We supply earthing hardware to electrical contractors, who need a ground rod clamp that joins a bare copper earthing conductor to a driven rod.
The joint sits outdoors, in an inspection pit or in the soil, and is opened now and then for testing.

1. Rod: 3/8 inch copper-bonded steel, 9.5 mm nominal, sometimes as thin as 8.6 mm. It is already driven, so only its top end is free, and hammering may have spread that end to 10 mm.
2. Conductor: one product must grip any single bare copper wire from AWG 10 solid (2.6 mm) to AWG 2 stranded (7.4 mm).
3. One person fits and releases it with a 3/8 inch spanner (9.53 mm opening), without taking it apart. It must be reusable after a test.
4. Tightened dry to 8 N·m, it keeps its shape. With 100 N on a 150 mm spanner (15 N·m), it does not break.
5. With the largest wire, the joint carries 115 A continuously and 4 kA for one second.
6. It lasts 30 years in damp soil without upkeep, and does not set up corrosion with the copper it touches.
7. Rods stand close to pit walls and project little. The clamp, also when open, stays within 22 mm across the rod, 45 mm in the other direction across it, and 20 mm along it.
8. Mass: 40 g at most, so that a box of 100 stays within 4 kg.
9. Volume: 100,000 a year.
10. We are a metal fittings maker with presses, machining, a foundry, forging, wire forming and heading. Outside suppliers offer extrusions, plating, mouldings and standard fasteners.

The designer's answer:

**What has to be squeezed**

The job is to press a round rod and a round wire together hard enough to break their oxide films, and to keep them pressed for decades. The stack is 12.1 mm high with the thinnest wire and 16.9 mm with the thickest, so the clamp needs about 5 mm of adjustment. An undersize rod and crushed copper add to that.

The joint must open for tests, which rules out a crimped sleeve or a weld. The fitter brings a spanner, so I use a screw.

A U-bolt with a saddle is the obvious first choice. A 3/8 inch spanner needs nuts about 9.5 mm across flats, and the legs straddle a 9.5 mm rod. With 4.8 mm legs, the width over the nuts is 9.5 + 4.8 + 9.5 = 23.8 mm, above the 22 mm allowed. It also has two nuts to tighten in turn.

I choose a closed loop with a single bolt through one end. It slips over the free end of the rod, and the bolt never has to leave it.

**Bolt on the rod, wire in the V**

The bolt could press on the wire or on the rod. A turning tip would cut strands, and a 2.6 mm wire could slip out from under it. So the bolt bears on the rod, and the rod presses the wire into a seat opposite. Current then passes straight from wire to rod, and the loop is only a second path.

The seat is a V with flanks at 47° and a 3 mm radius at the bottom. A thin wire lies in the radius. The 7.4 mm wire rides on the flanks, only 0.33 mm higher. With no wire, the rod would stop on the sides about 0.9 mm above the seat, so even the 2.6 mm wire is gripped before that happens.

The opening is 18 mm high. The thickest wire and the rod take 17.25 mm, which leaves 0.75 mm for casting variation. At mid-length the opening is 10.6 mm wide. A rod end spread to 10 mm passes, and a normal rod has 0.54 mm at each side, so it stays over the wire. Toward the ends the opening widens to about 11.5 mm.

**How hard the bolt pushes**

I size for 9 N·m and prove at 17 N·m, a little above the brief. I take a 5/16-18 UNC thread and dry friction of 0.2. The torque arm is 1.411/2π + 0.2 × (3.47/cos 30° + 5.5/4) = 1.30 mm. That gives 6.9 kN at 9 N·m and 13.1 kN at 17 N·m. At the brief's own torques the forces are 6.1 and 11.5 kN.

A 1/4-20 bronze bolt would be lighter, but its core is about 4.8 mm. At 15 N·m, even fully yielded, it would need 12T/πd³ = 520 MPa in shear, and it would twist off. The 5/16 core of 6.2 mm needs 240 MPa.

The thread's lead angle is 3.7°, against a friction angle of about 11°, so it holds without a lock nut. The stretch of the loop keeps pressure on the wire as the copper settles.

**A loop that bends at the nose**

Galvanised steel would corrode against the copper, and brass can lose its zinc in soil. I use bronze CuAl10 for the body: mostly copper, with a yield of about 200 MPa and good ductility. It stays bare.

Tension alone is mild. Counting only 12.6 × 4.1 mm a side, 6.9 kN over 103 mm² is 67 MPa. Bending governs, and it is worst in the nose under the seat. The nose therefore has a belly: the wall there is 4.5 mm at mid-length and about 3.8 mm at the ends. Bending strength goes with thickness squared, so the middle is about 40% stronger than the rims. The side walls reach 4.6 mm at mid-length, where the opening narrows. Outside, the loop is 19.8 mm wide.

The boss gives 6.0 mm of full thread, or 4.2 turns. With 70% of that length as metal at the thread's outside diameter, the shear area is π × 7.94 × 6.0 × 0.7 = 105 mm², which gives 66 MPa at 6.9 kN. At 15 N·m it sees 110 MPa, but 120 MPa with the thickest wire, where only 5.5 mm engages. That is over the shear yield of about 115 MPa, so the torque test must show that the thread doesn't strip. A loop bent from 3 mm strip would have half the thread and twice the stress, 220 MPa at 15 N·m.

**Casting it on its side**

A rectangular block sawn from solid bar to the same outside sizes would put the clamp at about 50 g, and the opening would still have to be cut through it. A forging leaves a web in the opening to punch out. Sand casting gives opening, seat and boss in one step and suits 100,000 a year, eight pieces to a runner.

The mould parts on the plane that holds the bolt and rod axes. Both end faces fall away from it by 0.6 mm over the half width, 3.5° on average. A sand core forms the opening. It breaks out afterwards, so the narrow waist is no obstacle, whereas a single steel pin could not be pulled past it. Edges are rounded, and a small ridge stands 0.3 mm proud at each end on the parting plane.

The gate sits on the boss, whose cast top is a 30° cone. Milling takes off the gate stub and leaves a flat land at 28.7 mm. The hole is drilled, countersunk and tapped in the same fixture, and the opening below gives the tap room to run through. Then the body is tumbled.

**A bolt that cannot be bought**

A standard 5/16 inch bolt has a 1/2 inch head, which the fitter's spanner does not take. I make the bolt from phosphor bronze wire, cold-headed in two blows, with a rolled thread. The wire is 6.94 mm, the pitch diameter, because rolling raises the crests from it. The hexagon is 9.4 mm across flats and 5.8 mm high. Nothing is bought in finished.

The bolt is 15.2 mm long under the head. A rod of 8.6 mm, a thin wire crushed to 1.8 mm and a seat cast 0.5 mm low put the rod's top 14.4 mm above the nose. The tip reaches 14.3 mm, with the head still 0.8 mm clear of the boss. The countersink helps here, since it lets the unthreaded neck enter.

**Putting it together**

Wash chips and oil from body and bolt, dry them, gauge the thread, hold the boss upward and run the bolt in until its tip shows in the opening. It is packed like that, the tip 5.4 mm inside. The fitter backs it out about four turns, slips the loop over the rod, lays the wire in the V and tightens.

**Check against the brief**

1. Rod: met at nominal size, not shown at the limits. The narrowest width is 10.6 mm for a 10 mm end, so casting may take at most 0.6 mm of it. The bolt reaches an 8.6 mm rod, with only 0.1 mm to spare in the worst stack, and that assumes the crush and leaves out the loop's stretch. The bolt must be longer, for which the height limit leaves 1.5 mm.
2. Wires: met by geometry on a nominal rod, 2.6 to 7.4 mm. Beside an end spread to 10 mm the thickest leaves only 0.27 mm, less than a seat cast 0.5 mm high would take, so the opening must be higher or its tolerance closer. About 3.9 turns engage with the thickest.
3. Fitting: met, with one 9.4 mm hexagon. The bolt is not captive and comes out if turned too far. Reuse after years in soil is to be tested.
4. Torque: not shown yet, and to be tested. With only 4.0 mm of nose and side wall at mid-length, I estimate that the loop would yield through at about 7.2 kN with the thinnest wire. That covers the 6.1 kN at 8 N·m, but not the 7.8 kN of a dry thread with friction of 0.15. The nose is therefore an eighth thicker, and the wider loop bends over a lever of 7.6 mm in place of 7.3 mm: 7.2 × 1.125² × 7.3/7.6 is about 8.8 kN, a small reserve of some 12% against yielding through. Yet the surface starts to yield at two thirds of that, 5.9 kN, which 8 N·m exceeds. Nose and side walls must be thicker, unless a calculation shows that the loop still keeps its shape. At 17 N·m I expect it to stretch by 1.5 mm at most without breaking, and the cheeks may close on the rod. That is for 13.1 kN; at 0.15 friction 15 N·m gives 14.5 kN, which is still to be worked out. Boss thread and bolt core also yield locally near that torque. Casting flaws could lower all this, so samples need a torque test. An oiled thread at 0.1 friction would give 10.5 kN at 8 N·m and stretch the loop, so the thread must be dry, and both pieces are packed free of oil.
5. Current: to be tested.
6. Soil life: to be tested. The alloys suit it, and there is no coat to fail.
7. Room: met, at 19.8 mm across (limit 22), 14.4 mm along the rod (limit 20) and 43.5 mm (limit 45) with the tip drawn level with the top of the opening.
8. Mass: met, 35 g of the 40 g allowed.
9. Volume: both processes suit 100,000 a year; not costed.

The height of the head is a trade-off too. It has full corners over 4.5 mm, where a 3.3 mm head would have only 2.0 mm. Rounded corners would let the spanner slip and the fitter's hand hit the pit wall, so I spend 2.5 mm of height and 1.7 g on them. Whether the corners stand 15 N·m from an open spanner is to be tested, and the proof torque should be applied with a six-point socket.

design.py (build123d, millimetres) builds the pieces and their assembly, and ends with product, the parts list, where each made piece names the folder of its shop programs. Its other words: bodies: what moves as one, the first standing still; joints: a tree, each at 0 in the pose drawn; order: each copy with the way it comes from, and how far; show: about six seconds of the product at work; stands: false if it is held, hung or bolted down; mounted: what a wall, door or bench holds; comes_out: pulls right out; yearly: how many are made in a year; spec: the ratings, loads, sizes and flows of such a product; tools: tool points with their payload.

FILE: design.py
"""Bronze acorn clamp: its bolt presses a 3/8 inch ground rod onto an earthing wire in the V of a cast loop."""
from math import cos, pi, radians, tan

from build123d import *


INCH = 25.4
CAST_BRONZE = "bronze CuAl10"
WIRE_BRONZE = "phosphor bronze"

# Thread of boss and bolt: 5/16-18 UNC, ASME B1.1
THREAD_D = 5 / 16 * INCH
PITCH = INCH / 18

# Loop: x across, y along the rod, z along the bolt
WIDTH = 19.8
LENGTH = 13.8
LOOP_H = 26.8
FLANK_ANGLE = 37
NOSE_R = 5.5
BELLY = 0.8  # the nose bends most, and is this much deeper at mid-length than at its ends
BELLY_ANGLE = 43  # of the flanks at mid-length
ROOF_ANGLE = 48
CORNER_R = 7
END_CROWN = 0.6  # draft: both ends fall away from the parting plane x = 0
EDGE_R = 1.5

# Opening: takes a 3/8 inch copper-bonded rod and a wire from AWG 10 solid to AWG 2 stranded
ROD_D = 3 / 8 * INCH
THIN_WIRE_D = 2.6
THICK_WIRE_D = 7.4
OPENING_W = 11.6
WAIST_W = 10.6  # at mid-length, where the cheeks are thicker and keep the rod over the wire
OPENING_H = 18
SEAT_Z = 4.5  # the nose wall at mid-length
ARCH_Z = SEAT_Z + OPENING_H
SEAT_R = 3
SEAT_ANGLE = 47
CHEEK_R = 8
MOUTH_R = 0.6

# Boss, and the ridge that runs from it down to the arch
HEIGHT = 28.7
BOSS_D = 13.4
BOSS_SLOPE = 30
LAND_D = 9  # top of the boss, milled flat where the gate stood
BOSS_EDGE_R = 0.8
BLEND_R = 5
RIDGE_W = 2.5
RIDGE_H = 4.6
RIDGE_Z = 24.9
RIDGE_R = 1.2
RIDGE_BLEND_R = 1.5
RIDGE_PROUD = 0.3
OVERALL_L = LENGTH + 2 * RIDGE_PROUD
SINK_D = 8.4  # 90 degree countersink: starts the bolt and takes its run-out

# Bolt, with an indented hexagon head for a 3/8 inch spanner
HEAD_AF = 9.4  # under 3/8 inch by more than the heading tolerance
HEAD_D = 10.6  # over the blunt corners
HEAD_H = 5.8  # leaves 4.5 mm of full corners for the spanner
HEAD_TOP_R = 1
HEAD_UNDER_R = 0.3
RECESS_D = 8.4
RECESS_DEPTH = 0.8
RECESS_FLOOR_D = 8
DIE_R = 0.4
BOLT_L = 15.2  # reaches an undersize rod on the thinnest wire, crushed
BLANK_D = 6.94  # the thread is rolled on its pitch diameter: class 2A, 6.89 to 6.99
RUNOUT = 1.5  # the rolled thread ends this far under the head
TIP_D = 5.5  # flat, chamfered tip that bears on the rod
TIP_L = 1

# The bolt as packed
HEAD_GAP = 3.6
HEAD_TURN = -16
TIP_Z = HEIGHT + HEAD_GAP - BOLT_L

# The boss's thread starts in the countersink, where the bolt's run-out stops the empty clamp
THREAD_TOP_Z = HEIGHT - (SINK_D - THREAD_D) / 2
LOWEST_TIP_Z = HEIGHT - (SINK_D - BLANK_D) / 2 + RUNOUT - BOLT_L

# Torques in N m, and the force in N that the proof torque gives against lead, thread friction and tip friction
FITTING_TORQUE = 9
PROOF_TORQUE = 17
FRICTION = 0.2
TORQUE_ARM = PITCH / (2 * pi) + FRICTION * (BLANK_D / 2 / cos(radians(30)) + TIP_D / 4)
PROOF_FORCE = round(PROOF_TORQUE * 1000 / TORQUE_ARM, -2)


def apex_gap(radius, angle):
    """From the apex of a V, whose flanks rise at angle, to a circle that lies in it."""
    return radius / cos(radians(angle)) - radius


def vee(width, bottom, radius, angle):
    """Corners of a V, left to right, that reaches down to bottom once its apex is rounded."""
    apex = bottom - apex_gap(radius, angle)
    top = apex + width / 2 * tan(radians(angle))
    return [(-width / 2, top), (0, apex), (width / 2, top)]


def loop_outline(nose_z, flank_angle):
    """Flat sides between a rounded nose and a rounded roof."""
    roof = [(-x, LOOP_H - z) for x, z in vee(WIDTH, 0, CORNER_R, ROOF_ANGLE)]
    with BuildSketch() as outline:
        Polygon(*vee(WIDTH, nose_z, NOSE_R, flank_angle), *roof, align=None)
        fillet(outline.vertices().sort_by(Axis.Y)[1:], CORNER_R)
        fillet(outline.vertices().sort_by(Axis.Y)[0], NOSE_R)
    return outline.sketch


def opening_outline(width):
    """An arch over straight cheeks that close in to the wire seat."""
    r = width / 2
    with BuildSketch() as outline:
        with BuildLine():
            arch = CenterArc((0, ARCH_Z - r), r, 0, 180)
            Polyline(arch @ 1, *vee(width, SEAT_Z, SEAT_R, SEAT_ANGLE), arch @ 0)
        make_face()
        fillet(outline.vertices().group_by(Axis.Y)[1], CHEEK_R)
        fillet(outline.vertices().group_by(Axis.Y)[0], SEAT_R)
    return outline.sketch


def along_rod(end, middle):
    """Sections for a loft through the middle of the loop and out past both its ends."""
    return [Plane.XZ.offset(OVERALL_L / 2) * end, Plane.XZ * middle, Plane.XZ.offset(-OVERALL_L / 2) * end]


def crowned_plan(length):
    """The room between two crowned end faces, seen along the bolt."""
    corner = length / 2 - END_CROWN
    with BuildSketch() as plan:
        with BuildLine():
            end = ThreePointArc((-WIDTH / 2, corner), (0, length / 2), (WIDTH / 2, corner))
            Line(end @ 0, (-WIDTH, 0))
            Line(end @ 1, (WIDTH, 0))
            mirror(about=Plane.XZ)
        make_face()
    return plan.sketch


def boss_top(radius):
    """Height of the boss's cast cone at that distance from the bolt's axis."""
    return HEIGHT + (LAND_D / 2 - radius) * tan(radians(BOSS_SLOPE))


def body_casting():
    """The body before it is machined; its nose lies on the origin."""
    with BuildPart() as casting:
        # Loop with a bellied nose, drafted ends and rounded edges
        loft(along_rod(loop_outline(BELLY, FLANK_ANGLE), loop_outline(0, BELLY_ANGLE)))
        extrude(crowned_plan(LENGTH), amount=HEIGHT, both=True, mode=Mode.INTERSECT)
        fillet(casting.edges(Select.NEW), EDGE_R)

        # Boss, blended into the roof, with a top that rises to the bolt
        with BuildSketch(Plane.XY.offset(LOOP_H / 2)):
            Circle(BOSS_D / 2)
        extrude(amount=LOOP_H)
        fillet(casting.edges(Select.NEW), BLEND_R)
        with BuildSketch(Plane.XZ):
            Polygon((0, -HEIGHT), (WIDTH, -HEIGHT), (WIDTH, boss_top(WIDTH)), (0, boss_top(0)), align=None)
        revolve(mode=Mode.INTERSECT)
        fillet(casting.edges(Select.NEW), BOSS_EDGE_R)

        # Cored opening with a waist and rounded mouths
        loft(along_rod(opening_outline(OPENING_W), opening_outline(WAIST_W)), mode=Mode.SUBTRACT)
        fillet(casting.edges(Select.NEW), MOUTH_R)

        # Ridge on the parting plane, standing out at both ends
        with BuildPart() as ridge:
            with Locations((0, 0, RIDGE_Z)):
                Box(RIDGE_W, OVERALL_L, RIDGE_H)
            fillet(ridge.edges(), RIDGE_R)
        fillet(casting.edges(Select.NEW), RIDGE_BLEND_R)
    return casting.part


def make_body():
    with BuildPart() as body:
        add(body_casting())

        # Milled land, and the tapped hole through the boss, aimed at the wire seat
        split(bisect_by=Plane.XY.offset(HEIGHT), keep=Keep.BOTTOM)
        with Locations((0, 0, HEIGHT)):
            CounterSinkHole(THREAD_D / 2, SINK_D / 2, depth=HEIGHT / 2, counter_sink_angle=90)
    return body.part


def bolt_section():
    """Half section of the headed blank, with the underside of the head at height 0."""
    floor = HEAD_H - RECESS_DEPTH
    with BuildSketch() as section:
        Polygon((0, -BOLT_L), (TIP_D / 2, -BOLT_L), (BLANK_D / 2, TIP_L - BOLT_L), (BLANK_D / 2, 0),
                (HEAD_D / 2, 0), (HEAD_D / 2, HEAD_H), (RECESS_D / 2, HEAD_H), (RECESS_FLOOR_D / 2, floor), (0, floor),
                align=None)
        for corner, radius in (((BLANK_D / 2, 0), DIE_R), ((HEAD_D / 2, 0), HEAD_UNDER_R),
                               ((HEAD_D / 2, HEAD_H), HEAD_TOP_R), ((RECESS_FLOOR_D / 2, floor), DIE_R)):
            fillet(section.vertices().sort_by_distance(corner)[0], radius)
    return section.sketch


def bolt_blank():
    """The bolt as headed: the die's six flats leave the corners blunt and round."""
    with BuildPart() as blank:
        with BuildSketch(Plane.XZ):
            add(bolt_section())
        revolve()
        with BuildSketch():
            RegularPolygon(HEAD_AF / 2, 6, major_radius=False)
        extrude(amount=BOLT_L, both=True, mode=Mode.INTERSECT)
    return blank.part


def make_bolt():
    with BuildPart() as bolt:
        add(bolt_blank())

        # Rolled thread with a chamfered start; it is drawn plain and over its run-out
        with BuildSketch():
            Circle(THREAD_D / 2)
        extrude(amount=-BOLT_L)
        chamfer(bolt.faces().sort_by(Axis.Z)[0].edges(), (THREAD_D - TIP_D) / 2)
    return bolt.part


if __name__ == "__main__":
    assembly = Compound(children=[
        Location((0, 0, 0)) * make_body(),  # Body-1
        Location((0, 0, HEIGHT + HEAD_GAP), (0, 0, HEAD_TURN)) * make_bolt(),  # Bolt-1
    ])


def rod_top(wire_d):
    """Height of the rod's top on a wire: a thin one lies in the seat, a thick one rides on the flanks."""
    rides = max(0, apex_gap(wire_d / 2, SEAT_ANGLE) - apex_gap(SEAT_R, SEAT_ANGLE))
    return SEAT_Z + rides + wire_d + ROD_D


def turn_to(tip_z):
    """Degrees that the bolt turns to bring its tip to that height."""
    return round((tip_z - TIP_Z) / PITCH * 360)


product = {
    "name": "Bronze ground rod clamp, 3/8 inch",
    "yearly": 100000,
    "pieces": {
        "Body": {"folder": "body", "material": CAST_BRONZE, "finish": "bronze",
                 "threads": [{"male": False, "d": THREAD_D, "pitch": PITCH, "from": [0, 0, THREAD_TOP_Z], "to": [0, 0, ARCH_Z]}]},
        # The bolt is bare bronze of a copper colour, and is not plated
        "Bolt": {"folder": "bolt", "material": WIRE_BRONZE, "finish": "copper",
                 "threads": [{"male": True, "d": THREAD_D, "pitch": PITCH, "from": [0, 0, -RUNOUT], "to": [0, 0, -BOLT_L]}]},
    },
    "bodies": {"body": ["Body-1"], "bolt": ["Bolt-1"]},
    # Inward the undrawn run-out stops the bolt, and in use the rod does; outward it leaves the boss
    "joints": [{"name": "tighten", "type": "screw", "on": "body", "moves": "bolt", "at": [0, 0, HEIGHT], "axis": [0, 0, 1],
                "pitch": PITCH, "range": [turn_to(LOWEST_TIP_Z), turn_to(HEIGHT)], "comes_out": True}],
    # The bolt is screwed in along this way
    "order": [{"put": ["Body-1"]}, {"put": ["Bolt-1"], "from": [0, 0, 1], "travel": BOLT_L}],
    "show": [{"move": {"tighten": turn_to(ARCH_Z + PITCH)}, "seconds": 2},
             {"move": {"tighten": turn_to(rod_top(THICK_WIRE_D))}, "seconds": 1},
             {"move": {"tighten": turn_to(rod_top(THIN_WIRE_D))}, "seconds": 2},
             {"move": {"tighten": 0}, "seconds": 1}],
    "stands": False,
    "mounted": ["Body-1"],  # it hangs on the rod by its own grip
    "spec": {
        "size": [WIDTH, OVERALL_L, HEIGHT + HEAD_GAP + HEAD_H],
        "grams": 35,
        "mates": [["Body-1", "ground rod 3/8 inch"], ["Body-1", "conductor AWG 10 to 2"], ["Bolt-1", "spanner 3/8 inch"]],
        "swap": {"pull": [0, -1, 0], "grip": "Body-1", "release": "tighten", "live": False, "tools": True},
        "amps": 115, "hz": 50, "ka": 4,  # what the thickest wire carries without end, and for one second
        # Rod and wire push seat and bolt apart: the loop keeps its shape when fitted, and at proof may stretch but not break
        "loads": [{"joint": "tighten", "newton_metres": FITTING_TORQUE},
                  {"joint": "tighten", "newton_metres": PROOF_TORQUE},
                  {"on": "Body-1", "newtons": PROOF_FORCE, "way": [0, 0, -1], "at": [0, 0, SEAT_Z]},
                  {"on": "Bolt-1", "newtons": PROOF_FORCE, "way": [0, 0, 1], "at": [0, 0, TIP_Z]}],
    },
}
